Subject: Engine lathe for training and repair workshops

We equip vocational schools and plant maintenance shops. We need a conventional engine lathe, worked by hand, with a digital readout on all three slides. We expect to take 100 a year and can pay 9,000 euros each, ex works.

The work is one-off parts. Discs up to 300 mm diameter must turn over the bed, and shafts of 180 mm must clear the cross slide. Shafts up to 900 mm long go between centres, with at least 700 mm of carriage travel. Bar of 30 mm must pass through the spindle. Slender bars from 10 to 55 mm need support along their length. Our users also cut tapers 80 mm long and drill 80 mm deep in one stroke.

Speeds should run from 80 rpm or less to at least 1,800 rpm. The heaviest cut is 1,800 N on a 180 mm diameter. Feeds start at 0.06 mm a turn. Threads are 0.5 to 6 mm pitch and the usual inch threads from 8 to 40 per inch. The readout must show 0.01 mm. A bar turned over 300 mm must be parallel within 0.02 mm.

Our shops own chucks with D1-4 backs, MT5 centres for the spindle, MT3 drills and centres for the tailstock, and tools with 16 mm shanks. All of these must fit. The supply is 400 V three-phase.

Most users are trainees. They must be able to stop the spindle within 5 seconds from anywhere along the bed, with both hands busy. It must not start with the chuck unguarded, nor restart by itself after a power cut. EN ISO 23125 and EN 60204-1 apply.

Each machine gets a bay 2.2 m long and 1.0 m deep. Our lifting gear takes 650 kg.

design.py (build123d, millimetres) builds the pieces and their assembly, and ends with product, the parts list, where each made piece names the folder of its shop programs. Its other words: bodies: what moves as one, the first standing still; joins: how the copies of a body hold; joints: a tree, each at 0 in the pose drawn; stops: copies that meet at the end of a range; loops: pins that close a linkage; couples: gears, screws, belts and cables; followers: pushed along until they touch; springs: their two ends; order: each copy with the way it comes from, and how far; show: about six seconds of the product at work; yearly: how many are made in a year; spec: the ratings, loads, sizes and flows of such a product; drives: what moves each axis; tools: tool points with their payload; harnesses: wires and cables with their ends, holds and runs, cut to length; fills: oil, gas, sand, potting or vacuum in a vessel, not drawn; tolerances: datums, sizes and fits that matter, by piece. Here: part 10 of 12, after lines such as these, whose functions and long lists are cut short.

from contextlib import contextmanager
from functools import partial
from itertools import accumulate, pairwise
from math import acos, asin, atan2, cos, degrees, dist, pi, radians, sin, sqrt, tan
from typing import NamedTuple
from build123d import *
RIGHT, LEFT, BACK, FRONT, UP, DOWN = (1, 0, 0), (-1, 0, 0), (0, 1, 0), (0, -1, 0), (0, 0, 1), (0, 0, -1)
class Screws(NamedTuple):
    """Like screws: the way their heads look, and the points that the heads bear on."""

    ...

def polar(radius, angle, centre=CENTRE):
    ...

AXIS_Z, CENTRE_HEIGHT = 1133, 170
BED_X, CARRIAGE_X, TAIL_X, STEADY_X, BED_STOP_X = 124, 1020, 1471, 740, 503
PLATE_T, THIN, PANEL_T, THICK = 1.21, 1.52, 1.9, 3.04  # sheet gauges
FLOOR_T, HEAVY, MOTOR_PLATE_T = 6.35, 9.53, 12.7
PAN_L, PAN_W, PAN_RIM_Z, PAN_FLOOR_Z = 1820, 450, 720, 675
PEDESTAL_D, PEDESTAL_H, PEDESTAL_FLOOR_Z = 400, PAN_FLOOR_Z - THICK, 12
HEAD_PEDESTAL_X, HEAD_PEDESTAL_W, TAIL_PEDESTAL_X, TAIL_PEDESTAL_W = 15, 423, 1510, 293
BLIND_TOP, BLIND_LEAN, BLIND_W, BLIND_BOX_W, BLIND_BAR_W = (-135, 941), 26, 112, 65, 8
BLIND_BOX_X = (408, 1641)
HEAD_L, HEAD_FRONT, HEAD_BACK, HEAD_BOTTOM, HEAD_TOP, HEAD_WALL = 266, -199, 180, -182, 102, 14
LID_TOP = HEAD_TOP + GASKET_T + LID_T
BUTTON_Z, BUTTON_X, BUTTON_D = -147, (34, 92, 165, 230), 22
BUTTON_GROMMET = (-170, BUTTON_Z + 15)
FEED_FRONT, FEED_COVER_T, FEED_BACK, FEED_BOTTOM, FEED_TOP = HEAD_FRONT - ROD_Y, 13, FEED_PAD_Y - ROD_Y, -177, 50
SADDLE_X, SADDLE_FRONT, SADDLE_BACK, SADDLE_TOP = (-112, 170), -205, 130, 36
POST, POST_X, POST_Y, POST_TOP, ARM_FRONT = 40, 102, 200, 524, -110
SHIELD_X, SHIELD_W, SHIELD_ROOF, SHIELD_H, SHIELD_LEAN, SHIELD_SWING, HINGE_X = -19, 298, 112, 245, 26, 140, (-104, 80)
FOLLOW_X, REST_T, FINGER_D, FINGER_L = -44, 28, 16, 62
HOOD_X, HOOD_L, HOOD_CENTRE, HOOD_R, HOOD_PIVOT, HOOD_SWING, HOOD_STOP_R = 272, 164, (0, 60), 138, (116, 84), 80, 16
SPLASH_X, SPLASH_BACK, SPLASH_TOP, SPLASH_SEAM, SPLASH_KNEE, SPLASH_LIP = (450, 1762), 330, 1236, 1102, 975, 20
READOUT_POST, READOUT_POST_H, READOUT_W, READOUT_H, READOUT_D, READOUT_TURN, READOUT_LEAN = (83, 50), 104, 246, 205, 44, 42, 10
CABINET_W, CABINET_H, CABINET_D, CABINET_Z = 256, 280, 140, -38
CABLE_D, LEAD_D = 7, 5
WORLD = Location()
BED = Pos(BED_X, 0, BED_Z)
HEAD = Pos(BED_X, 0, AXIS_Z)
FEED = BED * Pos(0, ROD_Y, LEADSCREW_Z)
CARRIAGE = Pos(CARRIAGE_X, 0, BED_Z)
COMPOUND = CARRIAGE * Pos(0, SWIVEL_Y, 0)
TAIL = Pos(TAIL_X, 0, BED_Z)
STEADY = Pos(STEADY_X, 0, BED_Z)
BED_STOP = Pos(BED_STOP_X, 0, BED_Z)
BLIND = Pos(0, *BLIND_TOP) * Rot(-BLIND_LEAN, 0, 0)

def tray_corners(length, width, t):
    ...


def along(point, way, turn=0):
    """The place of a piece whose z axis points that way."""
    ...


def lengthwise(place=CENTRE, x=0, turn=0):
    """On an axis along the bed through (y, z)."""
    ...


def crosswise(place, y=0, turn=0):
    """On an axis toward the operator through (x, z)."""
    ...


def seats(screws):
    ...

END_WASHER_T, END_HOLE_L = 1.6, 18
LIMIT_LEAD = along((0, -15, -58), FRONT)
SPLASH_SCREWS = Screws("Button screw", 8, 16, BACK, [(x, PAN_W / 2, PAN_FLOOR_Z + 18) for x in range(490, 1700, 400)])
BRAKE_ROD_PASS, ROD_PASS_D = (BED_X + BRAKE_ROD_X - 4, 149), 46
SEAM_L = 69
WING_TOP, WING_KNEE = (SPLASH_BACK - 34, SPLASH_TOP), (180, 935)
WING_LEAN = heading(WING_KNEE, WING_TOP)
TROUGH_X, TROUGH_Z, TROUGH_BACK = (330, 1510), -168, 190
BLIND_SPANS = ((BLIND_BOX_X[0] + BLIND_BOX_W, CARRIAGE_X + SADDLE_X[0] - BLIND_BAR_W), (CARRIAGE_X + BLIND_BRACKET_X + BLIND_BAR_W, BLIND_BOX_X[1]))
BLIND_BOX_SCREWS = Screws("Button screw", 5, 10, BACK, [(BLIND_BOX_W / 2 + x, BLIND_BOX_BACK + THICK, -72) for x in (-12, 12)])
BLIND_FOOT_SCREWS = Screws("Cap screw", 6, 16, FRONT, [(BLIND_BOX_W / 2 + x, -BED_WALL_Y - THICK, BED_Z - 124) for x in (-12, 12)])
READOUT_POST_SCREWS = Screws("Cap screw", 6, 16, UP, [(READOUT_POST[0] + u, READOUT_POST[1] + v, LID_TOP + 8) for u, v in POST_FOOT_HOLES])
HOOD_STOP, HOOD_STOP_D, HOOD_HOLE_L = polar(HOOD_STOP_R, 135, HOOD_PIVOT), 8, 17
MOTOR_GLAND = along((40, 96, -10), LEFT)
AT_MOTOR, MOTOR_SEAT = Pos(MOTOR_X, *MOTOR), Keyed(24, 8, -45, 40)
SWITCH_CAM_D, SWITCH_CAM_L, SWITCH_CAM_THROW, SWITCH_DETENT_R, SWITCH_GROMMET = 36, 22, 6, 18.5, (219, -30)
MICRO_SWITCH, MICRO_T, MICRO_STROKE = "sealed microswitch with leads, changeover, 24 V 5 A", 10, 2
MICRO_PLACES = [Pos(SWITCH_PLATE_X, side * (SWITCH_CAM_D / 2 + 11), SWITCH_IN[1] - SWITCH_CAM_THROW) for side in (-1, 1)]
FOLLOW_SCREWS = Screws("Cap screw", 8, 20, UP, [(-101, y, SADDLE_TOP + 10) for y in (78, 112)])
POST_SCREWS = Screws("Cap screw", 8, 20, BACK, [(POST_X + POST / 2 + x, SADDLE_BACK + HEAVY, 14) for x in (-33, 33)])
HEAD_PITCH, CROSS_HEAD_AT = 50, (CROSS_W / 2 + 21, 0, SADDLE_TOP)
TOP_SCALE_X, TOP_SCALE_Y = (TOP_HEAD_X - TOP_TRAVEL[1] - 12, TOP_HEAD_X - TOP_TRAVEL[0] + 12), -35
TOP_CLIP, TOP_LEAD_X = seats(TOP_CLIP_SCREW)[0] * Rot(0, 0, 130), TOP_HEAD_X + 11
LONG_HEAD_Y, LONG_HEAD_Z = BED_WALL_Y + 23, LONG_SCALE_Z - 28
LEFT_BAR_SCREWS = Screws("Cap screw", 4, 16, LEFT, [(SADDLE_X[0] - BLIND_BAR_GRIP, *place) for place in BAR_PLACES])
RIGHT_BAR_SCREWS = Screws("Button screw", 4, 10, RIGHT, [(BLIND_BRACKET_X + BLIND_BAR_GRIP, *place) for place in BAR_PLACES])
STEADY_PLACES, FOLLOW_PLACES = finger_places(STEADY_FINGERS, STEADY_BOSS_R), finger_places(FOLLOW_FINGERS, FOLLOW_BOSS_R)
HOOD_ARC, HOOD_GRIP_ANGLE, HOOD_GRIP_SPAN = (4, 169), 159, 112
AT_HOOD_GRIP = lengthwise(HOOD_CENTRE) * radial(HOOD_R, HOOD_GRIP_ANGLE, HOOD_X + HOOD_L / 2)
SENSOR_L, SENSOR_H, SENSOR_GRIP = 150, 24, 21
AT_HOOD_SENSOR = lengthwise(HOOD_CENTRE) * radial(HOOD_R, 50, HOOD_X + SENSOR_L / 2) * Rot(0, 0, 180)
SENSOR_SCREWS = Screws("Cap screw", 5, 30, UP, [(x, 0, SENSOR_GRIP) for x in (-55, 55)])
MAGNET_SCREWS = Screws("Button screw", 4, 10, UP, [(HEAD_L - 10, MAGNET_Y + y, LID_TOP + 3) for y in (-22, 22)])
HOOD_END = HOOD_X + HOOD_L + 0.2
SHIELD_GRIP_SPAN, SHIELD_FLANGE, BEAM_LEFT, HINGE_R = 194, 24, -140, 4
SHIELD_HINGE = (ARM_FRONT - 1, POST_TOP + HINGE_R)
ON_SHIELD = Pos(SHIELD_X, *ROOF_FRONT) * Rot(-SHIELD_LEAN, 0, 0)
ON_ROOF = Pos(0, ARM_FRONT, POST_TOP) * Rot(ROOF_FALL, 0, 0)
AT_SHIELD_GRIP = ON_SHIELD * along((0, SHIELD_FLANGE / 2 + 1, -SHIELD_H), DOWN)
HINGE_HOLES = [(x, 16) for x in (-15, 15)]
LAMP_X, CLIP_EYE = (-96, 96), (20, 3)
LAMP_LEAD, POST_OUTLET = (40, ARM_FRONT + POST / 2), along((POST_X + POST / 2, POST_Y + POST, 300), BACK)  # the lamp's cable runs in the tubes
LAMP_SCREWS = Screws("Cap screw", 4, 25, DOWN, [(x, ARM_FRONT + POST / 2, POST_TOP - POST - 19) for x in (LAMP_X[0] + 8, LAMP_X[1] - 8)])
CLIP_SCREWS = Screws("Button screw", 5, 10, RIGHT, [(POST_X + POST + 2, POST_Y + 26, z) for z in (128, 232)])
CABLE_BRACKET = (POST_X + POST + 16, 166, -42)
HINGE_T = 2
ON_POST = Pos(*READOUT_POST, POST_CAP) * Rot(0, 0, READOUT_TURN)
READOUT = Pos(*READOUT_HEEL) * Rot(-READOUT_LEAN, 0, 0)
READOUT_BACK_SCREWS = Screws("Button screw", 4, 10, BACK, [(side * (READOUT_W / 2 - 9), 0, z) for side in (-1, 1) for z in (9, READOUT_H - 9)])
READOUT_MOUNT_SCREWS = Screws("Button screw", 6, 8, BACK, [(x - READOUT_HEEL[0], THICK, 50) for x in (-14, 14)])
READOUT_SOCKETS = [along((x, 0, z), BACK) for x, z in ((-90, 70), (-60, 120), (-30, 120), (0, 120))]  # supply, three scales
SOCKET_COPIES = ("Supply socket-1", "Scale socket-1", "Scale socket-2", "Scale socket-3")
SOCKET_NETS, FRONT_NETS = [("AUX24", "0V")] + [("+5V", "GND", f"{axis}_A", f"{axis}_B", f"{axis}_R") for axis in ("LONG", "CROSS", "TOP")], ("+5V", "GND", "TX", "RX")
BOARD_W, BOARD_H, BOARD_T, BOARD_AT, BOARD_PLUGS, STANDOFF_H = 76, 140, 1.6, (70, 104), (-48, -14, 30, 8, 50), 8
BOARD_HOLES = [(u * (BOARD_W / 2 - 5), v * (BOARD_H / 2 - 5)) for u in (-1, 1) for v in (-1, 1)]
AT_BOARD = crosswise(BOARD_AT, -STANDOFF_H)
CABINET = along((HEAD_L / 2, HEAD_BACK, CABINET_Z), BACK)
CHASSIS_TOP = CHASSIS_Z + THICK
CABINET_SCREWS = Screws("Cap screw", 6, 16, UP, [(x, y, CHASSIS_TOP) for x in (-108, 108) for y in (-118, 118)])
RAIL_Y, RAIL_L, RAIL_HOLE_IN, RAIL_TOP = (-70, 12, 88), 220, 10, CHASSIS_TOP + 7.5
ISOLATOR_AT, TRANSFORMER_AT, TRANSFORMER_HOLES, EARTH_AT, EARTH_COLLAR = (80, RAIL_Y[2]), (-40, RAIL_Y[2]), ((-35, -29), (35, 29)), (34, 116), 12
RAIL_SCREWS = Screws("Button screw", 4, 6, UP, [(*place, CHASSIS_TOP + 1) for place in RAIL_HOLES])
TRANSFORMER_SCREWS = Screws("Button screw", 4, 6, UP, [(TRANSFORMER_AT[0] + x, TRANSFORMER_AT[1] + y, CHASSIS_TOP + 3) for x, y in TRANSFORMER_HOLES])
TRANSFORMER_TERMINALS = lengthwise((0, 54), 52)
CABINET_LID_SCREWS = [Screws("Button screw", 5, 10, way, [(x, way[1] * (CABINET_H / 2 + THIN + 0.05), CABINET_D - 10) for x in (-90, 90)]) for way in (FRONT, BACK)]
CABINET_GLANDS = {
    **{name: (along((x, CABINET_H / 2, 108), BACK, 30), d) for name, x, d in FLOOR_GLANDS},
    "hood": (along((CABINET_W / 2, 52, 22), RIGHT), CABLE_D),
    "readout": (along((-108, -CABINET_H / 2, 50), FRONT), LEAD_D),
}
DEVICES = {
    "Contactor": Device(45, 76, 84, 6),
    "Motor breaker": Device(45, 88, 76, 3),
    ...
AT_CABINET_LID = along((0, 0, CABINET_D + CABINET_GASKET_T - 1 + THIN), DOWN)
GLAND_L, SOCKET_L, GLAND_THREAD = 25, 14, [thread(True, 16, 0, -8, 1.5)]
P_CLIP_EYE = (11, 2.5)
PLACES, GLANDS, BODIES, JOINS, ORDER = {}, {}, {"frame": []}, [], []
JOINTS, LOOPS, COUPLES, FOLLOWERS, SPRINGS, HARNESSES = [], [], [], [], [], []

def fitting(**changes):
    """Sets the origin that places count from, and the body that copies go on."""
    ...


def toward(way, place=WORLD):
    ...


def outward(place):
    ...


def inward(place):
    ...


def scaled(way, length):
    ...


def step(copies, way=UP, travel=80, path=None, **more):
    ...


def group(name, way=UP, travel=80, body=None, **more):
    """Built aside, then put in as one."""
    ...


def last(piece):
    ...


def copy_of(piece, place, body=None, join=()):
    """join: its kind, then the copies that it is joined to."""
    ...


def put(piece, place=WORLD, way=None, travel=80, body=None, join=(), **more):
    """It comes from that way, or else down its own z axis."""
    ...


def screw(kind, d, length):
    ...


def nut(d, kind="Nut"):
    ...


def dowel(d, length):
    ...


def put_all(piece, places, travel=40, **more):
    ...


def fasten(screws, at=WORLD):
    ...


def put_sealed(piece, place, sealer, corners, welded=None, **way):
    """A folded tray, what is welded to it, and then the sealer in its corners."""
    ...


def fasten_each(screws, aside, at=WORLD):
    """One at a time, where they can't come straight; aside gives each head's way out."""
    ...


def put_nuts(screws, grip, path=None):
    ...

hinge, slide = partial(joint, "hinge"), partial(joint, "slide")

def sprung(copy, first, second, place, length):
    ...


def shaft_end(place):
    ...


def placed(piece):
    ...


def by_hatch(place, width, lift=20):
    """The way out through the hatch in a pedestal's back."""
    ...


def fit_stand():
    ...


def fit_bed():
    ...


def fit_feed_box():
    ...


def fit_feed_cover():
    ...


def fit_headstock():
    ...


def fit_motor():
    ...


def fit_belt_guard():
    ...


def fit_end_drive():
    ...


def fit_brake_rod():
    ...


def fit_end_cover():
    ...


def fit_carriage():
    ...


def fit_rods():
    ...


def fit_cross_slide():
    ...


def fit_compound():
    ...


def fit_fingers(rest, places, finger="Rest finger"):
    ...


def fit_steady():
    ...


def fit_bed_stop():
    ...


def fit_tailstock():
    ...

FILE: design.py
def fit_blinds():
    """Each band is its own spring: it winds itself into its box as the carriage comes near."""
    bars, ends = (BLIND_SPANS[0][1], BLIND_SPANS[1][0] - BLIND_BAR_W), (("frame", "carriage"), ("carriage", "frame"))
    for blind, box_x, bar_x, span, bodies, screws in zip(("Left blind", "Right blind"), BLIND_BOX_X, bars, BLIND_SPANS, ends, (LEFT_BAR_SCREWS, RIGHT_BAR_SCREWS)):
        band = BLIND * lengthwise((0, -BLIND_W / 2), span[0])
        unit = [copy_of("Blind box", BLIND * Pos(box_x, 0)), copy_of(blind, band, bodies[0]), copy_of("Blind bar", BLIND * Pos(bar_x, 0), "carriage")]
        step(unit, path=[scaled(outward(BLIND), BLIND_W), (0, -250, 0)])
        fasten_each(BLIND_BOX_SCREWS, lambda *head: [(60, 0, 0), (0, 0, -90)], BLIND * Pos(box_x, 0))
        with fitting(body="carriage"):
            fasten(screws, CARRIAGE)
        sprung(last(blind), *bodies, band, span[1] - span[0])


def fit_blind_feet():
    for x in BLIND_BOX_X:
        put("Blind foot", Pos(x, 0), FRONT)
        fasten(BLIND_FOOT_SCREWS, Pos(x, 0))


def fit_handle(piece, place, span, under):
    put(piece, place)
    put_all(screw("Button screw", 6, 8), [place * along((side * span / 2, 0, -under), DOWN) for side in (-1, 1)], 20)


def fit_hood():
    put("Hood rod", lengthwise(HOOD_PIVOT))
    put(dowel(HOOD_STOP_D, 20), lengthwise(HOOD_STOP, HEAD_L - 10), join=("press", "Headstock-1"))
    with group("hood", RIGHT, 200, "hood"):
        put("Hood")
        for x, way in ((HOOD_X, LEFT), (HOOD_X + HOOD_L - THICK, RIGHT)):
            put("Hood rim", lengthwise(x=x), way, join=("weld", "Hood-1"))
        fit_handle("Hood handle", AT_HOOD_GRIP, HOOD_GRIP_SPAN, THIN + 0.06)
        with fitting(origin=HEAD * AT_HOOD_SENSOR):
            put("Hood sensor")
            fasten(SENSOR_SCREWS)
            put_nuts(SENSOR_SCREWS, SENSOR_GRIP + THIN + 0.06)
    put("Hood magnet")
    fasten(MAGNET_SCREWS)
    shaft_end(lengthwise(HOOD_PIVOT, HOOD_END))
    hinge("hood", "frame", along((HOOD_X, *HOOD_PIVOT), LEFT), (0, HOOD_SWING), holds_by="hand")


def fit_shield():
    root = (POST_X + POST / 2, POST_SCREWS.heads[0][2])
    with group("shield post", BACK, 30):
        put("Post flange", crosswise(root, SADDLE_BACK + HEAVY))
        put("Post stub", crosswise(root, POST_Y), BACK, join=("weld", "Post flange-1"))
        put("Shield post", way=BACK, join=("weld", "Post stub-1"))
        put("Cable bracket", way=DOWN, join=("weld", "Post stub-1"))
        put("Shield arm", join=("weld", "Shield post-1"))
        put("Shield beam", join=("weld", "Shield arm-1"))
        put("Shield stop", join=("weld", "Shield beam-1"))
        put("Work lamp", way=DOWN)
        fasten(LAMP_SCREWS)
        put("Large grommet", POST_OUTLET, join=("press", "Shield post-1"))
        put_all("Cable clip", seats(CLIP_SCREWS))
        fasten(CLIP_SCREWS)
    fasten(POST_SCREWS)
    roof_holes = [ON_ROOF * Pos(x + u, -v) for x in HINGE_X for u, v in HINGE_HOLES]
    with group("shield", FRONT, 120, "shield"):
        put("Shield frame")
        put("Shield window", ON_SHIELD * along((0, PANEL_T, -SHIELD_H / 2), BACK), join=("glue", "Shield frame-1"))
        fit_handle("Shield handle", AT_SHIELD_GRIP, SHIELD_GRIP_SPAN, PANEL_T)
        for x in HINGE_X:
            step([copy_of("Hinge fixed leaf", Pos(x, *SHIELD_HINGE), "carriage"), copy_of("Hinge moving leaf", ON_ROOF * Pos(x, 0))])
        put_all(screw("Button screw", 5, 10), [place * Pos(0, 0, HINGE_T) for place in roof_holes])
        put_all(nut(5), [place * along((0, 0, -PANEL_T), DOWN) for place in roof_holes])
    put_all(screw("Button screw", 5, 10), [Pos(x + u, SHIELD_HINGE[0] + v, POST_TOP + HINGE_T) for x in HINGE_X for u, v in HINGE_HOLES])
    hinge("shield", "carriage", along((SHIELD_X, *SHIELD_HINGE), LEFT), (0, SHIELD_SWING), holds_by=["Hinge moving leaf-1", "Hinge fixed leaf-1"])


def fit_splash_wall():
    with group("splash wall", path=[(0, 0, 45), (0, 300, 0)]):
        wall = put("Lower splash wall")
        put("Upper splash wall", join=("weld", wall))
        for piece, x, way in zip(("Left splash wing", "Right splash wing"), SPLASH_X, (LEFT, RIGHT)):
            put(piece, Pos(x, *WING_KNEE) * Rot(WING_LEAN, 0, 0), way, join=("weld", wall, "Upper splash wall-1"))
    fasten(SPLASH_SCREWS)
    put_nuts(SPLASH_SCREWS, THICK + THIN, [(0, -13, 0), (0, 0, 700)])


def fit_through_wall(piece, place, wall):
    put(piece, place)
    put("Gland nut", place * along((0, 0, -wall), DOWN), travel=20)
    return last(piece)


def fit_readout():
    case = ON_POST * READOUT
    face = case * crosswise((0, READOUT_H / 2), 2 - READOUT_D)
    put("Readout post", Pos(*READOUT_POST, LID_TOP))
    fasten(READOUT_POST_SCREWS)
    put("Readout bracket", ON_POST)
    put(screw("Button screw", 8, 16), ON_POST * Pos(0, 0, THICK))
    with group("readout", outward(face)):
        put("Readout case", case)
        step([copy_of("Keypad", face, join=("glue", "Readout case-1")), copy_of("Screen", face * Pos(0, 0, -6))], outward(face))
        with group("readout back", inward(face)):
            put("Readout back", case)
            for piece, place in zip(("Supply socket", *3 * ["Scale socket"]), READOUT_SOCKETS):
                fit_through_wall(piece, case * place, THICK)
            for place in BOARD_HOLES:
                put("Standoff", case * AT_BOARD * Pos(*place, -STANDOFF_H), inward(face), join=("press", "Readout back-1"))
            put("Readout board", case * AT_BOARD)
            fasten(Screws("Button screw", 3, 6, UP, [(*place, BOARD_T) for place in BOARD_HOLES]), case * AT_BOARD)
        fasten(READOUT_BACK_SCREWS, case)
    fasten(READOUT_MOUNT_SCREWS, case)


def fit_cabinet():
    with group("cabinet", path=[(0, 0, 2), (0, -400, 0)]):
        runs = WORLD, along((0, 0, 2 * SEAM_L), DOWN, -90)  # one from each end of a seam
        put_sealed("Cabinet", WORLD, "Seam sealer", [corner * end for corner in tray_corners(CABINET_W, CABINET_H, THIN) for end in runs], in_place="poured")
        for z in (THIN, THIN + END_WASHER_T):
            put_all("End washer", [Pos(x, y, z) for x, y, _ in CABINET_SCREWS.heads], 160)
        put("Chassis plate", travel=160)
        for screws in CABINET_LID_SCREWS:
            put_all("Clinch nut", [seat * along((0, 0, -2 * THIN - 0.05), DOWN) for seat in seats(screws)], join=("press", "Cabinet-1"))
        for name, (place, d) in CABINET_GLANDS.items():
            GLANDS[name] = fit_through_wall("Gland" if d == CABLE_D else "Small gland", place, THIN)
    fasten(CABINET_SCREWS)
    rails = put_all("Din rail", [Pos(0, y, CHASSIS_TOP) for y in RAIL_Y], 160)
    fasten(RAIL_SCREWS)
    put("Earth stud", Pos(*EARTH_AT, CHASSIS_TOP), travel=160)
    put(nut(5), Pos(*EARTH_AT, CHASSIS_TOP + EARTH_COLLAR + 1), travel=160)
    rows = (("Motor breaker", 0, (70,)), ("Contactor", 0, (-70, -24, 22)), ("Fuse holder", 1, (68,)), ("Safety relay", 1, (97.5,)), ("Terminal strip", 1, (-22,)), ("Isolator", 2, ISOLATOR_AT[:1]))
    for piece, row, places in rows:
        put_all(piece, [Pos(x, RAIL_Y[row], RAIL_TOP) for x in places], 160, join=("snap", rails[row]))
    put("Transformer", Pos(*TRANSFORMER_AT, CHASSIS_TOP), travel=160)
    fasten(TRANSFORMER_SCREWS)


def fit_cabinet_lid():
    switch = Pos(*ISOLATOR_AT, AT_CABINET_LID.position.Z)
    with group("cabinet lid", travel=100):
        put("Cabinet lid", AT_CABINET_LID)
        put("Cabinet gasket", AT_CABINET_LID * Pos(0, 0, THIN), join=("glue", "Cabinet lid-1"))
        step([copy_of("Isolator bezel", switch), copy_of("Isolator grip", switch, "main switch")], travel=100)
        put("Ring nut", switch * along((0, 0, -THIN), DOWN), travel=100)
    for screws in CABINET_LID_SCREWS:
        fasten(screws)
    hinge("main switch", "frame", switch, (0, 90), holds_by=["Isolator grip-1", "Isolator bezel-1"])


def fit_follow_rest():
    with fitting(origin=CARRIAGE * Pos(FOLLOW_X, 0)), group("follow rest"):
        put("Follow rest")
        fit_fingers("follow", FOLLOW_PLACES, "Follow finger")
    fasten(FOLLOW_SCREWS)


# ======== Wiring
# Supply: 400 V three-phase, 3.6 A, by the mains cable to isolator, motor breaker, line contactor and the two reversing contactors.
# Control: 24 V AC, 4 A, from the transformer; one 2 A fuse feeds coils and lamps, the other the readout, which gives its three scales 5 V.
# The chuck guard's magnetic switch carries only the sensing current of a safety relay (S11, S12).
# Emergency stop, end cover, brake pedal and that relay lie in series (24V, S1, S2, S3, SAFE). The line contactor picks up only
# with the spindle lever in its middle (READY) and then holds itself, so nothing starts again by itself.
# The motor, 1.5 kW, the work lamp, 6 W, and each switch have a cable of their own to the terminal strip.

# Each cable to the strip: its kind, the size of its cores, their amps and their nets.
FIELD_CABLES = {
    "readout": ("2x0.5 black flex cable", 0.5, 0.3, "AUX24 0V"),
    "motor": ("4x1 black flex cable", 1, 3.6, "U V W PE"),
    "buttons": ("6x0.5 grey flex cable", 0.5, 0.7, "24V 0V LAMP S1 SAFE FWD"),
    "cover": ("2x0.5 grey flex cable", 0.5, 0.7, "S1 S2"),
    "brake": ("2x0.5 grey flex cable", 0.5, 0.7, "S3 S2"),
    "lever": ("4x0.34 grey flex cable", 0.34, 0.7, "SAFE FWD REV READY"),
    "lamp": ("2x0.5 black flex cable", 0.5, 0.3, "LAMP 0V"),
    "hood": ("2x0.75 grey flex cable", 0.75, 0.05, "S11 S12"),
    "mains": ("4x1 black flex cable", 1, 3.6, "PE"),
}
STRIP_NETS = [(cable, net) for cable, (*_, nets) in FIELD_CABLES.items() for net in nets.split()]
# The nets on the upper and the lower terminals of each device; a contactor has three poles, a make and a break contact, and its coil.
DEVICE_NETS = {
    "Isolator-1": ("1L1 1L2 1L3", "L1 L2 L3"),
    "Motor breaker-1": ("1L1 1L2 1L3", "2L1 2L2 2L3"),
    "Contactor-3": ("2L1 2L2 2L3 SAFE - READY", "3L1 3L2 3L3 READY - 0V"),
    "Contactor-2": ("3L1 3L2 3L3 - FWD REV_COIL", "W V U - FWD_COIL 0V"),
    "Contactor-1": ("3L1 3L2 3L3 - REV FWD_COIL", "U V W - REV_COIL 0V"),
    "Fuse holder-1": ("24V AUX24", "T24 T24"),
    "Safety relay-1": ("24V S11 S3", "0V S12 SAFE"),
}
TRANSFORMER_NETS, CORE_COLOURS = "2L1 2L2 T24 0V PE", ("brown", "black", "grey", "white", "violet", "pink")
END_LENGTHS, TIE_SEAT, JACKET_IN, LOOM_Z = {"ferrule": 5, "screw": 2, "ring M5": 11}, 5.5, 30, 118
IN_CABINET, ON_READOUT = HEAD * CABINET, HEAD * ON_POST * READOUT


@contextmanager
def harness(name, after=None):
    """It is laid, or if it is drawn in earlier, tied and taken to the strip, once its tie mounts are stuck on."""
    HARNESSES.append(entry := {"name": name, "ends": {}, "holds": {}, "runs": [], "wires": [], "cables": []})
    yield
    entry["after"] = after or ORDER[-1]["put"][0]
    for node in (*entry["ends"].values(), *entry["holds"].values()) if after else ():
        if "tie" in node or node.get("by") in ("ferrule", *GLANDS.values()):
            node["after"] = ORDER[-1]["put"][0]


def end_on(name, copy, by, place, **more):
    """The wires leave along the z axis of the place, and the pins count along its x axis."""
    HARNESSES[-1]["ends"][name] = {"on": copy, "by": by, "at": tuple(place.position), "out": outward(place), "row": toward(RIGHT, place), **more}
    return name


def hold(name, place, kind="holds", **held):
    HARNESSES[-1][kind][name] = {**held, "at": tuple(place.position), "along": outward(place)}
    return name


def bundle(cables):
    return 1.2 * sqrt(cables) * LEAD_D


def tie(name, host, point, way, face, d=LEAD_D, at=WORLD, body="frame", aside=0, before=None, path=None):
    """On a mount that is stuck on that face of the host, before the copy that would cover it; the bundle runs that way.
    Two cables side by side share a mount."""
    seat = at * Location(Plane(point, way, face))
    if seat not in PLACES.get("Tie mount", ()):
        put("Tie mount", seat, travel=8, body=body, join=("glue", host), path=by_hatch(seat, HEAD_PEDESTAL_W) if before == "Hatch cover-1" else path)
        if before:
            ORDER.insert(next(k for k, entry in enumerate(ORDER) if before in entry.get("put", ())), ORDER.pop())
    return hold(name, seat * along((0, aside, TIE_SEAT + d / 2), RIGHT), tie=f"Tie mount-{PLACES['Tie mount'].index(seat) + 1}")


def leaving(name, aim):
    """Where a run leaves an end or a hold for a point, and which way."""
    node = {**HARNESSES[-1]["ends"], **HARNESSES[-1]["holds"]}[name]
    at, way = Vector(node["at"]), Vector(node.get("out") or node["along"])
    aim = leaving(aim, at)[0] if isinstance(aim, str) else aim
    return at + way * END_LENGTHS.get(node.get("by"), 0), way if "out" in node or way.dot(aim - at) > 0 else -way

def run(*way, at=WORLD, **style):
    """Ends and holds, with points between them. A stretch is as long as the smooth curve through these, unless a length leads it."""
    way, via = [tuple((at * Pos(stop)).position) if isinstance(stop, tuple) else stop for stop in way], [way[0]]
    names = [k for k, stop in enumerate(way) if isinstance(stop, str)]
    for first, second in pairwise(names):
        stretch = way[first + 1 : second]
        if not stretch or isinstance(stretch[0], tuple):
            points = [Vector(point) for point in stretch]
            (start, out), (end, back) = leaving(way[first], [*points, way[second]][0]), leaving(way[second], [way[first], *points][-1])
            points = [start, *points, end]
            curve = Edge.make_spline(points, [out, -back], parameters=[0, *accumulate((b - a).length for a, b in pairwise(points))], scale=False)
            count = max(3, round(curve.length / 16))
            stretch = [round(curve.length + 0.2, 1), *[tuple(curve @ (k / count)) for k in range(1, count)]]
        via += [*stretch, way[second]]
    HARNESSES[-1]["runs"].append({"via": via, **style})


def wire(net, start, end, size, amps):
    HARNESSES[-1]["wires"].append([net, start, end, size, amps])


def cable(kind, d, start, end, nets, amps):
    cores = [[net, str(k), str(k), "green-yellow" if net == "PE" else CORE_COLOURS[k - 1], amps] for k, net in enumerate(nets, 1)]
    HARNESSES[-1]["cables"].append({"kind": kind, "d": d, "from": start, "to": end, "cores": cores})
    return cores


def link(terminals, size):
    """Wires the terminals of each net one to the next; size gives a net's wire and its amps."""
    reached = {}
    for end, nets in terminals.items():
        pins = [(net, f"{end}.{pin}") for pin, net in enumerate(nets.split(), 1) if net != "-"]
        for net, pin in pins:
            if net in reached:
                wire(net, reached[net], pin, *size(net))
        reached.update(pins)


def terminals_of(name, copy, side, poles=None):
    """The upper (-1) or lower (1) terminals of a device on a rail, or some of them."""
    piece, number = copy.rsplit("-", 1)
    device = DEVICES[piece]
    middle = (poles[0] + poles[-1]) / 2 if poles else (device.poles - 1) / 2
    return end_on(name, copy, "ferrule", PLACES[piece][int(number) - 1] * Pos(device.terminal(middle, side)), pitch=device.width / device.poles)


def into_cabinet(name, source, *points, more=()):
    """A cable's jacket ends in the cabinet, a little past its gland, and the cores go on to the strip. more: the nets that go elsewhere."""
    (kind, size, amps, nets), (wall, d) = FIELD_CABLES[name], CABINET_GLANDS[name]
    jacket = hold(name + " jacket", IN_CABINET * wall * Pos(0, 0, -JACKET_IN), "ends", by="strip")
    strip = terminals_of(name + " ways", "Terminal strip-1", 1, [k for k, (owner, _) in enumerate(STRIP_NETS) if owner == name])
    gland = hold(name + " gland", IN_CABINET * wall * Pos(0, 0, GLAND_L / 3), by=GLANDS[name])
    for net, pin, _, colour, _ in cable(kind, d, source, jacket, [*nets.split(), *more], amps)[: len(nets.split())]:
        wire(net, f"{jacket}.{pin}", f"{strip}.{pin}", f"{size} mm2 {colour}", amps)
    run(gland, jacket)
    run(jacket, *points, strip, at=IN_CABINET, dressed=True)
    return gland


def wire_cabinet():
    def size(net):
        if net == "PE":
            return "1.5 mm2 green-yellow", 0
        return ("1.5 mm2 black", 3.6) if net in "UVW" or net[1:2] == "L" else ("0.5 mm2 red", 1)

    def trunk(name, x, y):
        return hold(name, IN_CABINET * along((x, y, LOOM_Z), RIGHT))

    dress, nets = partial(run, at=IN_CABINET, dressed=True), {}
    with harness("Cabinet loom"):
        for copy, sides in DEVICE_NETS.items():
            for side, label, row in zip((-1, 1), ("upper", "lower"), sides[:1] if copy == "Isolator-1" else sides):
                nets[terminals_of(f"{copy} {label}", copy, side)] = row
        for k in range(0, len(STRIP_NETS), 5)[::-1]:
            nets[terminals_of(f"ways {k + 1}", "Terminal strip-1", -1, (k, k + 4))] = " ".join(net for _, net in STRIP_NETS[k : k + 5])
        transformer = end_on("transformer", "Transformer-1", "ferrule", IN_CABINET * Pos(*TRANSFORMER_AT, CHASSIS_TOP) * TRANSFORMER_TERMINALS, pitch=8)
        stud = end_on("stud", "Earth stud-1", "ring M5", IN_CABINET * along((*EARTH_AT, CHASSIS_TOP + EARTH_COLLAR), FRONT), row=outward(IN_CABINET))
        link({transformer: TRANSFORMER_NETS, stud: "PE", **nets}, size)
        wire("0V>PE", "ways 1.2", "ways 6.1", *size("PE"))
        upper = [trunk(f"upper {k}", x, -103) for k, x in enumerate((92, 48, 2), 1)]
        middle = [trunk(f"middle {k}", x, -20) for k, x in enumerate((92, 56, 28, 2, -24, -48), 1)]
        side, low = hold("side", IN_CABINET * along((110, 16, 106), BACK)), hold("low", IN_CABINET * along((52, 62, 80), (-3, 2, -2)))
        dress(*upper[::-1], (113, -82, LOOM_Z), (113, -41, LOOM_Z), *middle, cover="ties")
        dress(middle[0], (107, -10, 115), side, (98, 44, 96), (74, 53, 90), low, cover="ties")
        for copy, above, below in zip(list(DEVICE_NETS)[1:5], (0, 1, 2, 2), (0, 1, 3, 5)):
            dress(upper[above], *[(-45, -103, 114)] * (copy == "Contactor-1"), copy + " upper")
            dress(middle[below], copy + " lower")
        for node, first_way in zip(middle[1:], range(1, len(STRIP_NETS), 5)[::-1]):
            dress(node, f"ways {first_way}")
        dress(middle[0], "Fuse holder-1 upper")
        dress(side, (100, 32, 98), (76, 36, 82), "Fuse holder-1 lower")
        dress(middle[0], "Safety relay-1 upper")
        dress(side, (108, 34, 94), (100, 42, 80), "Safety relay-1 lower")
        dress(side, (106, 48, 94), (86, 63, 78), "Isolator-1 upper")
        dress(low, (36, 82, 63), transformer)
        dress(low, (38, 68, 58), (34, 72, 35), (34, 88, 21), stud)


def wire_power():
    with harness("Mains"):
        HARNESSES[-1]["ends"]["supply"] = {"by": "open", "at": (340, PEDESTAL_D / 2 + 12, 400), "out": UP}
        phases, isolator = DEVICE_NETS["Isolator-1"][1].split(), terminals_of("isolator", "Isolator-1", 1)
        gland = into_cabinet("mains", "supply", (40, 62, 108), (41, 34, 80), more=phases)
        for pin, net in enumerate(phases, 1):
            wire(net, f"mains jacket.{pin + 1}", f"isolator.{pin}", f"1 mm2 {CORE_COLOURS[pin]}", 3.6)
        run("mains jacket", (48, 94, 105), (68, 102, 94), isolator, at=IN_CABINET, dressed=True)
        run(gland, (298, 290, 915), (312, 304, 820), (332, 262, 710), tie("stand", "Head pedestal back-1", (340, PEDESTAL_D / 2, 580), UP, BACK, CABLE_D), "supply")
    with harness("Motor"):
        motor = end_on("motor", "Motor-1", "lead", HEAD * AT_MOTOR * MOTOR_GLAND)
        run(motor, 150, into_cabinet("motor", motor, (-98, 70, 106), (-72, 36, 82)))


def limit_lead(name, number):
    return end_on(name, f"Limit switch-{number}", "lead", PLACES["Limit switch"][number - 1] * LIMIT_LEAD)


def wire_switches():
    left, floor = BED_X + (HEAD_L - CABINET_W) / 2, AXIS_Z + CABINET_Z - CABINET_H / 2

    def past_the_motor(side):
        shared = partial(tie, aside=side * (LEAD_D / 2 + 0.1))
        under = [shared(f"under {k}", "Cabinet-1", (*place, floor), way, DOWN) for k, (place, way) in enumerate((((165, 196), RIGHT), ((226, 218), (1, 2, 0))), 1)]
        return shared("bed", "Bed-1", (BED_X, 78, 860), DOWN, LEFT), (116, 92 - 3 * side, 912 + 2 * side), (120 + 3 * side, 140, 938), (132 + 3 * side, 180 - 2 * side, 945), *under

    with harness("Chuck guard"):
        sensor = end_on("sensor", "Hood sensor-1", "lead", HEAD * AT_HOOD_SENSOR * along((SENSOR_L / 2, 0, SENSOR_H / 2), RIGHT))
        run(sensor, 500, (590, 125, 1276), (535, 175, 1168), (506, 190, 1027), (465, 195, 1000), into_cabinet("hood", sensor, (62, 51, 24), (40, 52, 44), (34, 42, 61)))
    with harness("End cover"):
        switch = limit_lead("switch", 2)
        wall = [tie(f"wall {k}", "Cabinet-1", (left, 245, z), UP, LEFT) for k, z in enumerate((1140, 1010), 1)]
        under = tie("under", "Cabinet-1", (165, 232, floor), RIGHT, DOWN)
        gland = into_cabinet("cover", switch, (-46, 70, 106), (-23, 36, 82))
        run(switch, (118, 218, 1190), *wall, (119, 245, 965), (134, 240, 944), under, (192, 238, 936), (201, 256, 908), (203, 281, 910), gland)
    with harness("Brake switch"):
        switch = limit_lead("switch", 1)
        stand = [tie(f"stand {k}", "Head pedestal back-1", (x, PEDESTAL_D / 2 - THICK, z), UP, FRONT, before="Hatch cover-1") for k, (x, z) in enumerate(((88, 135), (88, 280), (100, 425), (112, 570)), 1)]
        collar = hold("collar", Pos(*BRAKE_ROD_PASS, PAN_FLOOR_Z + 36) * Pos((ROD_PASS_D - LEAD_D) / 2 - 0.2, 0), tie="Pan collar-1")
        up = past_the_motor(-1)
        gland = into_cabinet("brake", switch, (-25, 70, 106), (-11, 36, 82))
        run(switch, (126, 184, 50), (100, 188, 80), *stand, (113, 158, 640), (114, 149, 680), collar, (114, 134, 765), (114, 96, 818), *up, (229, 240, 930), (228, 258, 907), (227, 281, 910), gland)
    with harness("Spindle lever"):
        jacket = hold("lever", FEED * Pos(*SWITCH_GROMMET, FEED_BOTTOM + 16), "ends", by="strip")
        forward, backward = [end_on(f"switch {k}", f"Microswitch-{k}", "lead", FEED * place * along((-MICRO_T, 0, -6), LEFT), pitch=2) for k, place in enumerate(MICRO_PLACES, 1)]
        link({jacket: FIELD_CABLES["lever"][3], forward: "SAFE FWD NOT_FWD", backward: "NOT_FWD REV READY"}, lambda net: ("0.34 mm2 red", 0.7))
        run(jacket, forward, dressed=True)
        run(jacket, (339, -152, 748), (337, -128, 749), (345, -105, 750), backward, dressed=True)
        foot = [tie(f"foot {k}", "Bed-1", (BED_X, y, PAN_FLOOR_Z + 18), BACK, LEFT, before="Feed box-1", path=[(-60, 0, 0), (0, 0, 400)]) for k, y in enumerate((-70, 70), 1)]
        run(jacket, (343, -160, 719), (316, -160, 694), (220, -160, 682), (130, -146, 686), *foot)
        up = past_the_motor(1)
        gland = into_cabinet("lever", jacket, (-3, 70, 106), (5, 36, 82))
        run(foot[1], (119, 112, 698), (129, 128, 724), (120, 104, 780), *up, (244, 238, 930), (250, 258, 907), (251, 281, 910), gland)


def wire_buttons():
    """The cable is drawn in before the plate with the buttons goes on."""
    devices = {"Pilot lamp": "24V 0V", "Selector switch": "24V LAMP", "Stop button": "24V S1", "Jog button": "SAFE FWD"}
    dress, (y, z) = partial(run, at=HEAD, dressed=True), BUTTON_GROMMET
    with harness("Buttons", "Large grommet-1"):
        jacket = hold("buttons", HEAD * lengthwise(BUTTON_GROMMET, HEAD_WALL + 10), "ends", by="strip")
        for name, x, way in zip(devices, BUTTON_X, (RIGHT, LEFT, LEFT, LEFT)):
            end_on(name, name + "-1", "screw", HEAD * along((x + 10 * way[0], y, BUTTON_Z), way), pitch=6)
        link({jacket: FIELD_CABLES["buttons"][3], **devices}, lambda net: ("0.5 mm2 red", 0.7))
        first, second = [hold(f"fork {k}", HEAD * lengthwise(BUTTON_GROMMET, x + 14)) for k, x in enumerate(BUTTON_X[:2], 1)]
        dress(jacket, first, second, (BUTTON_X[2] + 14, y, z), "Jog button")
        dress(first, (BUTTON_X[0] + 23, y, (z + BUTTON_Z) / 2), "Pilot lamp")
        dress(first, "Selector switch")
        dress(second, "Stop button")
        face = [tie(f"face {k}", "Headstock-1", (BED_X, *place), BACK, LEFT, CABLE_D) for k, place in enumerate(((-85, 1030), (0, 1030), (120, 1000)), 1)]
        wall = tie("wall", "Cabinet-1", (-CABINET_W / 2, 120, 22), (0, 1, 1), LEFT, CABLE_D, IN_CABINET)
        gland = into_cabinet("buttons", jacket, (-71, 70, 106), (-45, 36, 82))
        run(jacket, (118, -170, 1001), (94, -160, 1014), (98, -130, 1034), *face, wall, (121, 230, 935), (136, 256, 908), (158, 277, 902), (174, 287, 915), gland)


def wire_readout():
    sockets = [ON_READOUT * place for place in READOUT_SOCKETS]
    for k, (copy, socket, z) in enumerate(zip(SOCKET_COPIES, READOUT_SOCKETS, BOARD_PLUGS), 1):
        with harness(f"Readout socket {k}", "Readout board-1"):
            HARNESSES[-1]["ends"][f"J{k}"] = {"board": "Readout board-1", "ref": f"J{k}", "keyed": "by the length of its wires", "fitted_in_place": True}
            end_on(copy, copy, "lead", ON_READOUT * socket * along((0, 0, -8), DOWN), pitch=1.5)
            link(dict.fromkeys((copy, f"J{k}"), " ".join(SOCKET_NETS[k - 1])), lambda net: ("AWG26 grey", 0.3))
            (x, _, height), plug = socket.position, (BOARD_AT[0] - BOARD_W / 2 - 12, -14, BOARD_AT[1] + z)
            crest = (x + 6, -22, height + (plug[2] - height) / 6)
            run(copy, round(dist(crest, plug) + 27), crest, plug, f"J{k}", at=ON_READOUT, dressed=True)
    with harness("Readout front", "Screen-1"):
        HARNESSES[-1]["ends"]["J5"] = {"board": "Readout board-1", "ref": "J5"}
        screen = end_on("screen", "Screen-1", "lead", PLACES["Screen"][0] * along((-86, 58, 0), DOWN), pitch=1.5)
        link(dict.fromkeys((screen, "J5"), " ".join(FRONT_NETS)), lambda net: ("AWG26 grey", 0.4))
        run(screen, 150, (-82, -20, 166), (-56, -18, 186), (-25, -18, 176), (0, -16, 152), (18, -14, 154), "J5", at=ON_READOUT)
    with harness("Readout supply"):
        plug = end_on("plug", SOCKET_COPIES[0], "M12 power 3", sockets[0] * Pos(0, 0, SOCKET_L))
        post = hold("post", HEAD * Pos(*polar(16 + LEAD_D / 2, 175, READOUT_POST), LID_TOP + 55), tie="Readout post-1")
        gland = into_cabinet("readout", plug, (-108, -40, 52), (-104, 8, 62), (-88, 27, 64))
        run(plug, 195, (90, 80, 1385), (148, 65, 1362), post, 255, (170, 110, 1265), (149, 205, 1295), gland)


def wire_carriage():
    heads = {
        "long": CARRIAGE * along((16, LONG_HEAD_Y - 8, LONG_HEAD_Z - 11), DOWN),
        "cross": CARRIAGE * Pos(CROSS_HEAD_AT) * along((8, 32, 11), BACK),
        "top": COMPOUND * along((TOP_LEAD_X, TOP_SCALE_Y, TOP_CLIP.position.Z - P_CLIP_EYE[1]), RIGHT),
    }
    on_saddle = partial(tie, at=CARRIAGE, body="carriage")
    with harness("Carriage"):
        swivel = hold("swivel", COMPOUND * TOP_CLIP * crosswise(P_CLIP_EYE), by="P clip-1")
        front, rear = [on_saddle(name, "Saddle-1", (x, y, SADDLE_TOP), BACK, UP, before="Cross scale cover-1") for name, x, y in (("front", 112, SADDLE_FRONT + 136), ("rear", 112, SADDLE_BACK - 20))]
        hanger = on_saddle("hanger", "Cable bracket-1", CABLE_BRACKET, RIGHT, DOWN, bundle(4))
        trough = [tie(f"trough {k}", "Cable trough-1", (x, CABLE_BRACKET[1], TROUGH_Z + THIN), RIGHT, UP, bundle(4), BED) for k, x in enumerate(range(1030, TROUGH_X[0], -155), 1)]
        under = tie("under", "Cabinet-1", (104, CABINET_H / 2, 18), UP, BACK, bundle(4), IN_CABINET)
        low, high = [tie(name, "Cabinet-1", (CABINET_W / 2, y, 82), BACK, RIGHT, bundle(3), IN_CABINET) for name, y in (("low", 70), ("high", -90))]
        roof = tie("roof", "Cabinet-1", (20, -CABINET_H / 2, 50), RIGHT, FRONT, bundle(3), IN_CABINET)
        post = hold("post", HEAD * Pos(*polar(16 + bundle(3) / 2, 120, READOUT_POST), LID_TOP + 58), tie="Readout post-1")
        for (name, place), copy, socket, nets in zip(heads.items(), SOCKET_COPIES[1:], READOUT_SOCKETS[1:], SOCKET_NETS[1:]):
            plug = end_on(name + " plug", copy, "M12 8", ON_READOUT * socket * Pos(0, 0, SOCKET_L), keyed="a marker sleeve for each axis")
            cable("5x0.14 grey screened flex cable", LEAD_D, end_on(name, f"{name.capitalize()} read head-1", "lead", place), plug, nets, 0.05)
            run(post, 265, tuple((ON_READOUT * socket * Pos(0, 0, 92)).position - (0, 0, 36)), plug)
        run("top", swivel, 665, (1150, -220, 1040), (1180, -288, 988), (1155, -292, 922), (1135, -245, 992), (1133, -190, 1007), (1132, -130, 1007), front)
        run(front, rear, 250, (1126, 160, 992), (1100, 174, 935), hanger)
        run("cross", 295, (1105, 150, 1005), (1095, 166, 940), hanger)
        run("long", 220, (1100, 120, 885), hanger)
        run(hanger, 620, trough[0], cover="spiral")
        run(*trough, (490, 150, 812), (452, 122, 830), (422, 114, 868), (396, 126, 912), (368, 160, 938), under, cover="ties")
        run(under, (372, 234, 941), (394, 256, 960), low, high)
        run(high, 205, (392, 260, 1250), (345, 238, 1262), roof, 235, (200, 160, 1263), post)
        lamp = end_on("lamp", "Work lamp-1", "lead", CARRIAGE * Pos(*LAMP_LEAD, POST_TOP - POST))
        clips = [hold(f"clip {k}", CARRIAGE * seat * crosswise(CLIP_EYE), by=f"Cable clip-{k}") for k, seat in enumerate(seats(CLIP_SCREWS), 1)]
        (x, y, z), tube = POST_OUTLET.position, POST_TOP - POST / 2
        inside = [(LAMP_LEAD[0] + 22, LAMP_LEAD[1], tube + 2), (x - 10, ARM_FRONT + 28, tube), (x, ARM_FRONT + 80, tube), (x, POST_Y - 40, tube), (x, POST_Y + 10, tube - 10), (x, y - 22, tube - 70)]
        run(lamp, *inside, (x, y - 28, z + 80), (x, y - 26, z + 24), (x, y - 6, z), (x, y + 3, z), (x + 14, y + 26, z - 22), *clips[::-1], (147, 247, 10), (132, 228, -36), (112, 190, -52), (128, 168, -54), hanger, at=CARRIAGE)
        run(under, (358, 232, 934), (360, 258, 908), (361, 281, 910), into_cabinet("lamp", lamp, (101, 78, 116), (70, 46, 120), (30, 31, 104)))


# ======== The machine

for fit, origin, body in (
    (fit_stand, WORLD, "frame"),
    (fit_bed, BED, "frame"),
    (fit_feed_box, FEED, "frame"),
    (fit_blind_feet, WORLD, "frame"),
    (fit_headstock, HEAD, "frame"),
    (fit_motor, HEAD, "frame"),
    (fit_carriage, CARRIAGE, "carriage"),
    (fit_blinds, WORLD, "frame"),
    (fit_bed_stop, BED_STOP, "bed stop"),
    (fit_rods, BED, "frame"),
    (fit_feed_cover, FEED, "frame"),
    (fit_cross_slide, CARRIAGE, "carriage"),
    (fit_compound, COMPOUND, "top slide"),
    (fit_follow_rest, CARRIAGE, "carriage"),
    (fit_tailstock, TAIL, "frame"),
    (fit_hood, HEAD, "frame"),
    (fit_steady, STEADY, "steady"),
    (fit_shield, CARRIAGE, "carriage"),
    (fit_readout, HEAD, "frame"),
    (fit_cabinet, HEAD * CABINET, "frame"),
    *[(wiring, WORLD, "frame") for wiring in (wire_cabinet, wire_power, wire_switches, wire_buttons, wire_readout, wire_carriage)],
    (fit_cabinet_lid, HEAD * CABINET, "frame"),
    (fit_splash_wall, WORLD, "frame"),
    (fit_belt_guard, HEAD, "frame"),
    (fit_brake_rod, WORLD, "frame"),
    (fit_end_drive, HEAD, "frame"),
    (fit_end_cover, HEAD, "frame"),
):
    with fitting(origin=origin, body=body):
        fit()

if __name__ == "__main__":
    assembly = Compound(children=[
        *placed("End washer"),  # End washer
        *placed("Bearing spacer"),  # Bearing spacer
        *placed("Sight glass"),  # Sight glass
        *placed("Sight window"),  # Sight window
        *placed("Oil plug"),  # Oil plug
        *placed("Breather plug"),  # Breather plug
        *placed("Oiler"),  # Oiler
        *placed("Shaft seal"),  # Shaft seal
        *placed("Ball knob"),  # Ball knob
        *placed("Large ball knob"),  # Large ball knob
        *placed("Limit switch"),  # Limit switch
        *placed("Limit plunger"),  # Limit plunger
        *placed("Grommet"),  # Grommet
        *placed("Head pedestal front"),  # Head pedestal front
        *placed("Head pedestal back"),  # Head pedestal back
        *placed("Head pedestal top"),  # Head pedestal top
        *placed("Head pedestal floor"),  # Head pedestal floor
        *placed("Tail pedestal front"),  # Tail pedestal front
        *placed("Tail pedestal back"),  # Tail pedestal back
        *placed("Tail pedestal top"),  # Tail pedestal top
        *placed("Tail pedestal floor"),  # Tail pedestal floor
        *placed("Blanking plug"),  # Blanking plug
        *placed("Head door"),  # Head door
        *placed("Tail door"),  # Tail door
        *placed("Hinge lug"),  # Hinge lug
        *placed("Striker"),  # Striker
        *placed("Latch case"),  # Latch case
        *placed("Latch handle"),  # Latch handle
        *placed("Latch tongue"),  # Latch tongue
        *placed("Name plate"),  # Name plate
        *placed("Rating plate"),  # Rating plate
        *placed("Tray rail"),  # Tray rail
        *placed("Panel bracket"),  # Panel bracket
        *placed("Front panel"),  # Front panel
        *placed("Rear panel"),  # Rear panel
        *placed("Hatch cover"),  # Hatch cover
        *placed("Pan"),  # Pan
        *placed("Pan sealer"),  # Pan sealer
        *placed("Chip tray"),  # Chip tray
        *placed("Seam sealer"),  # Seam sealer
        *placed("Tray front"),  # Tray front
        *placed("Pedal bar"),  # Pedal bar
        *placed("Pedal arm"),  # Pedal arm
        *placed("Pedal shaft"),  # Pedal shaft
        *placed("Pedal bush"),  # Pedal bush
        *placed("Pedal lug"),  # Pedal lug
        *placed("Pedal crank"),  # Pedal crank
        *placed("Pedal spring"),  # Pedal spring
        *placed("Brake rod"),  # Brake rod
        *placed("Joint socket"),  # Joint socket
        *placed("Joint stud"),  # Joint stud
        *placed("Pan collar"),  # Pan collar
        *placed("Lower splash wall"),  # Lower splash wall
        *placed("Upper splash wall"),  # Upper splash wall
        *placed("Right splash wing"),  # Right splash wing
        *placed("Left splash wing"),  # Left splash wing
        *placed("Bed"),  # Bed
        *placed("Rack"),  # Rack
        *placed("End block"),  # End block
        *placed("Leadscrew"),  # Leadscrew
        *placed("Feed rod"),  # Feed rod
        *placed("Switch rod"),  # Switch rod
        *placed("Shear pin"),  # Shear pin
        *placed("Blind box"),  # Blind box
        *placed("Left blind"),  # Left blind
        *placed("Right blind"),  # Right blind
        *placed("Blind bar"),  # Blind bar
        *placed("Blind foot"),  # Blind foot
        *placed("Bed stop"),  # Bed stop
        *placed("Bed stop clamp"),  # Bed stop clamp
        *placed("Stop thimble"),  # Stop thimble
        *placed("Long scale"),  # Long scale
        *placed("Long scale cover"),  # Long scale cover
        *placed("Cable trough"),  # Cable trough
        *placed("Headstock"),  # Headstock
        *placed("Lid gasket"),  # Lid gasket
        *placed("Headstock lid"),  # Headstock lid
        *placed("Tool mat"),  # Tool mat
        *placed("Headstock plate"),  # Headstock plate
        *placed("Spindle"),  # Spindle
        *placed("Nose cam"),  # Nose cam
        *placed("Front cap"),  # Front cap
        *placed("Rear cap"),  # Rear cap
        *placed("Spindle collar"),  # Spindle collar
        *placed("Locknut"),  # Locknut
        *placed("High gear"),  # High gear
        *placed("Bull gear"),  # Bull gear
        *placed("Spindle feed gear"),  # Spindle feed gear
        *placed("Layshaft"),  # Layshaft
        *placed("Lay gear 65"),  # Lay gear 65
        *placed("Lay gear 57"),  # Lay gear 57
        *placed("Lay gear 47"),  # Lay gear 47
        *placed("Lay gear 37"),  # Lay gear 37
        *placed("Low pinion"),  # Low pinion
        *placed("Layshaft cap"),  # Layshaft cap
        *placed("Bearing spring"),  # Bearing spring
        *placed("Input shaft"),  # Input shaft
        *placed("Input sleeve"),  # Input sleeve
        *placed("Input gear 37"),  # Input gear 37
        *placed("Input gear 47"),  # Input gear 47
        *placed("Input gear 27"),  # Input gear 27
        *placed("Fork rod"),  # Fork rod
        *placed("Speed fork"),  # Speed fork
        *placed("Speed rack"),  # Speed rack
        *placed("Range fork"),  # Range fork
        *placed("Range crank"),  # Range crank
        *placed("Range hub"),  # Range hub
        *placed("Speed hub"),  # Speed hub
        *placed("Long lever"),  # Long lever
        *placed("Short lever"),  # Short lever
        *placed("Selector shaft"),  # Selector shaft
        *placed("Selector pinion"),  # Selector pinion
        *placed("Takeoff shaft"),  # Takeoff shaft
        *placed("Takeoff gear"),  # Takeoff gear
        *placed("Reverse idler"),  # Reverse idler
        *placed("Reverse stud"),  # Reverse stud
        *placed("Crank arm"),  # Crank arm
        *placed("Reverse crank"),  # Reverse crank
        *placed("Reverse fork"),  # Reverse fork
        *placed("Selector knob"),  # Selector knob
        *placed("Detent ball"),  # Detent ball
        *placed("Detent spring"),  # Detent spring
        *placed("Ring nut"),  # Ring nut
        *placed("Pilot lamp"),  # Pilot lamp
        *placed("Selector switch"),  # Selector switch
        *placed("Selector switch grip"),  # Selector switch grip
        *placed("Stop button"),  # Stop button
        *placed("Stop mushroom"),  # Stop mushroom
        *placed("Jog button"),  # Jog button
        *placed("Jog cap"),  # Jog cap
        *placed("Chuck"),  # Chuck
        *placed("Chuck jaw"),  # Chuck jaw
        *placed("Motor"),  # Motor
        *placed("Motor shaft"),  # Motor shaft
        *placed("Motor plate"),  # Motor plate
        *placed("Motor pulley"),  # Motor pulley
        *placed("Input pulley"),  # Input pulley
        *placed("Belt"),  # Belt
        *placed("Brake plate"),  # Brake plate
        *placed("Input seal"),  # Input seal
        *placed("Brake cam"),  # Brake cam
        *placed("Anchor pin"),  # Anchor pin
        *placed("Brake shoe"),  # Brake shoe
        *placed("Shoe spring"),  # Shoe spring
        *placed("Brake lever"),  # Brake lever
        *placed("Change gear 40"),  # Change gear 40
        *placed("Change gear 50"),  # Change gear 50
        *placed("Change gear 38"),  # Change gear 38
        *placed("Change gear 42"),  # Change gear 42
        *placed("Change gear 45"),  # Change gear 45
        *placed("Change gear 52"),  # Change gear 52
        *placed("Change gear 55"),  # Change gear 55
        *placed("Change gear 63"),  # Change gear 63
        *placed("Change gear 120"),  # Change gear 120
        *placed("Change gear 127"),  # Change gear 127
        *placed("Idler stud"),  # Idler stud
        *placed("Quadrant"),  # Quadrant
        *placed("End cover"),  # End cover
        *placed("Belt guard"),  # Belt guard
        *placed("Guard spacer"),  # Guard spacer
        *placed("Chart plate"),  # Chart plate
        *placed("Cover stud"),  # Cover stud
        *placed("Feed gasket"),  # Feed gasket
        *placed("Feed box"),  # Feed box
        *placed("Bore circlip"),  # Bore circlip
        *placed("Feed cap"),  # Feed cap
        *placed("Feed cover"),  # Feed cover
        *placed("Feed plate"),  # Feed plate
        *placed("Feed crank"),  # Feed crank
        *placed("Feed input shaft"),  # Feed input shaft
        *placed("Lower feed shaft"),  # Lower feed shaft
        *placed("Upper feed shaft"),  # Upper feed shaft
        *placed("Stage gear 30"),  # Stage gear 30
        *placed("Stage gear 45"),  # Stage gear 45
        *placed("Stage block"),  # Stage block
        *placed("Cone sleeve"),  # Cone sleeve
        *placed("Cone gear 45"),  # Cone gear 45
        *placed("Cone gear 40"),  # Cone gear 40
        *placed("Cone gear 36"),  # Cone gear 36
        *placed("Block sleeve"),  # Block sleeve
        *placed("Block double gear"),  # Block double gear
        *placed("Block fork"),  # Block fork
        *placed("Stage fork"),  # Stage fork
        *placed("Lower rod"),  # Lower rod
        *placed("Output gear"),  # Output gear
        *placed("Feed rod gear"),  # Feed rod gear
        *placed("Output bush"),  # Output bush
        *placed("Leadscrew coupling"),  # Leadscrew coupling
        *placed("Feed rod coupling"),  # Feed rod coupling
        *placed("Shift rod"),  # Shift rod
        *placed("Shift block"),  # Shift block
        *placed("Output fork"),  # Output fork
        *placed("Switch plate"),  # Switch plate
        *placed("Switch cam"),  # Switch cam
        *placed("Microswitch"),  # Microswitch
        *placed("Microswitch pin"),  # Microswitch pin
        *placed("Saddle"),  # Saddle
        *placed("Rear keeper"),  # Rear keeper
        *placed("Front keeper"),  # Front keeper
        *placed("Saddle lock"),  # Saddle lock
        *placed("Vee wiper"),  # Vee wiper
        *placed("Flat wiper"),  # Flat wiper
        *placed("Cross wiper"),  # Cross wiper
        *placed("Cross slide"),  # Cross slide
        *placed("Swivel bolt"),  # Swivel bolt
        *placed("Cross gib"),  # Cross gib
        *placed("Cross nut"),  # Cross nut
        *placed("Cross screw"),  # Cross screw
        *placed("Cross bracket"),  # Cross bracket
        *placed("Index ring"),  # Index ring
        *placed("Dial sleeve"),  # Dial sleeve
        *placed("Dial spring"),  # Dial spring
        *placed("Dial"),  # Dial
        *placed("Apron wheel"),  # Apron wheel
        *placed("Tail wheel"),  # Tail wheel
        *placed("Cross wheel"),  # Cross wheel
        *placed("Top wheel"),  # Top wheel
        *placed("Long handle"),  # Long handle
        *placed("Short handle"),  # Short handle
        *placed("Swivel base"),  # Swivel base
        *placed("Top slide"),  # Top slide
        *placed("Top gib"),  # Top gib
        *placed("Top nut"),  # Top nut
        *placed("Top screw"),  # Top screw
        *placed("Top bracket"),  # Top bracket
        *placed("Toolpost"),  # Toolpost
        *placed("Toolpost lever"),  # Toolpost lever
        *placed("Tool holder"),  # Tool holder
        *placed("Height nut"),  # Height nut
        *placed("Turning tool"),  # Turning tool
        *placed("Cross scale"),  # Cross scale
        *placed("Cross read head"),  # Cross read head
        *placed("Cross scale cover"),  # Cross scale cover
        *placed("Long read head"),  # Long read head
        *placed("Read head hanger"),  # Read head hanger
        *placed("Top scale"),  # Top scale
        *placed("Top read head"),  # Top read head
        *placed("Apron"),  # Apron
        *placed("Hand shaft"),  # Hand shaft
        *placed("Rack pinion"),  # Rack pinion
        *placed("Rack gear"),  # Rack gear
        *placed("Sliding shaft"),  # Sliding shaft
        *placed("Sliding gear"),  # Sliding gear
        *placed("Sliding pinion"),  # Sliding pinion
        *placed("Feed pinion"),  # Feed pinion
        *placed("Worm wheel"),  # Worm wheel
        *placed("Worm"),  # Worm
        *placed("Worm bush"),  # Worm bush
        *placed("Worm seal"),  # Worm seal
        *placed("Feed block"),  # Feed block
        *placed("Lever plate"),  # Lever plate
        *placed("Feed hub"),  # Feed hub
        *placed("Half nut"),  # Half nut
        *placed("Half nut cover"),  # Half nut cover
        *placed("Half nut cam"),  # Half nut cam
        *placed("Half nut hub"),  # Half nut hub
        *placed("Interlock pin"),  # Interlock pin
        *placed("Switch bracket"),  # Switch bracket
        *placed("Switch hub"),  # Switch hub
        *placed("Switch pawl"),  # Switch pawl
        *placed("Switch circlip"),  # Switch circlip
        *placed("Switch stalk"),  # Switch stalk
        *placed("Thread dial body"),  # Thread dial body
        *placed("Thread dial"),  # Thread dial
        *placed("Thread dial gear"),  # Thread dial gear
        *placed("Blind bracket"),  # Blind bracket
        *placed("Tailstock base"),  # Tailstock base
        *placed("Tailstock body"),  # Tailstock body
        *placed("Quill"),  # Quill
        *placed("Quill key"),  # Quill key
        *placed("Quill nut"),  # Quill nut
        *placed("Quill screw"),  # Quill screw
        *placed("Tailstock cap"),  # Tailstock cap
        *placed("Dead centre"),  # Dead centre
        *placed("Quill lock"),  # Quill lock
        *placed("Front lock pad"),  # Front lock pad
        *placed("Rear lock pad"),  # Rear lock pad
        *placed("Clamp eccentric"),  # Clamp eccentric
        *placed("Clamp bolt"),  # Clamp bolt
        *placed("Clamp plate"),  # Clamp plate
        *placed("Lock stalk"),  # Lock stalk
        *placed("Clamp stalk"),  # Clamp stalk
        *placed("Lever grip"),  # Lever grip
        *placed("Steady base"),  # Steady base
        *placed("Steady top"),  # Steady top
        *placed("Steady knob"),  # Steady knob
        *placed("Follow rest"),  # Follow rest
        *placed("Rest finger"),  # Rest finger
        *placed("Follow finger"),  # Follow finger
        *placed("Finger screw"),  # Finger screw
        *placed("Finger knob"),  # Finger knob
        *placed("Hood"),  # Hood
        *placed("Hood rim"),  # Hood rim
        *placed("Hood rod"),  # Hood rod
        *placed("Hood handle"),  # Hood handle
        *placed("Hood sensor"),  # Hood sensor
        *placed("Hood magnet"),  # Hood magnet
        *placed("Post flange"),  # Post flange
        *placed("Post stub"),  # Post stub
        *placed("Cable bracket"),  # Cable bracket
        *placed("Shield post"),  # Shield post
        *placed("Shield arm"),  # Shield arm
        *placed("Shield beam"),  # Shield beam
        *placed("Shield stop"),  # Shield stop
        *placed("Shield frame"),  # Shield frame
        *placed("Shield window"),  # Shield window
        *placed("Shield handle"),  # Shield handle
        *placed("Hinge fixed leaf"),  # Hinge fixed leaf
        *placed("Hinge moving leaf"),  # Hinge moving leaf
        *placed("Work lamp"),  # Work lamp
        *placed("Cable clip"),  # Cable clip
        *placed("Readout post"),  # Readout post
        *placed("Readout bracket"),  # Readout bracket
        *placed("Readout case"),  # Readout case
        *placed("Readout back"),  # Readout back
        *placed("Standoff"),  # Standoff
        *placed("Readout board"),  # Readout board
        *placed("Keypad"),  # Keypad
        *placed("Screen"),  # Screen
        *placed("Cabinet"),  # Cabinet
        *placed("Cabinet gasket"),  # Cabinet gasket
        *placed("Cabinet lid"),  # Cabinet lid
        *placed("Clinch nut"),  # Clinch nut
        *placed("Chassis plate"),  # Chassis plate
        *placed("Earth stud"),  # Earth stud
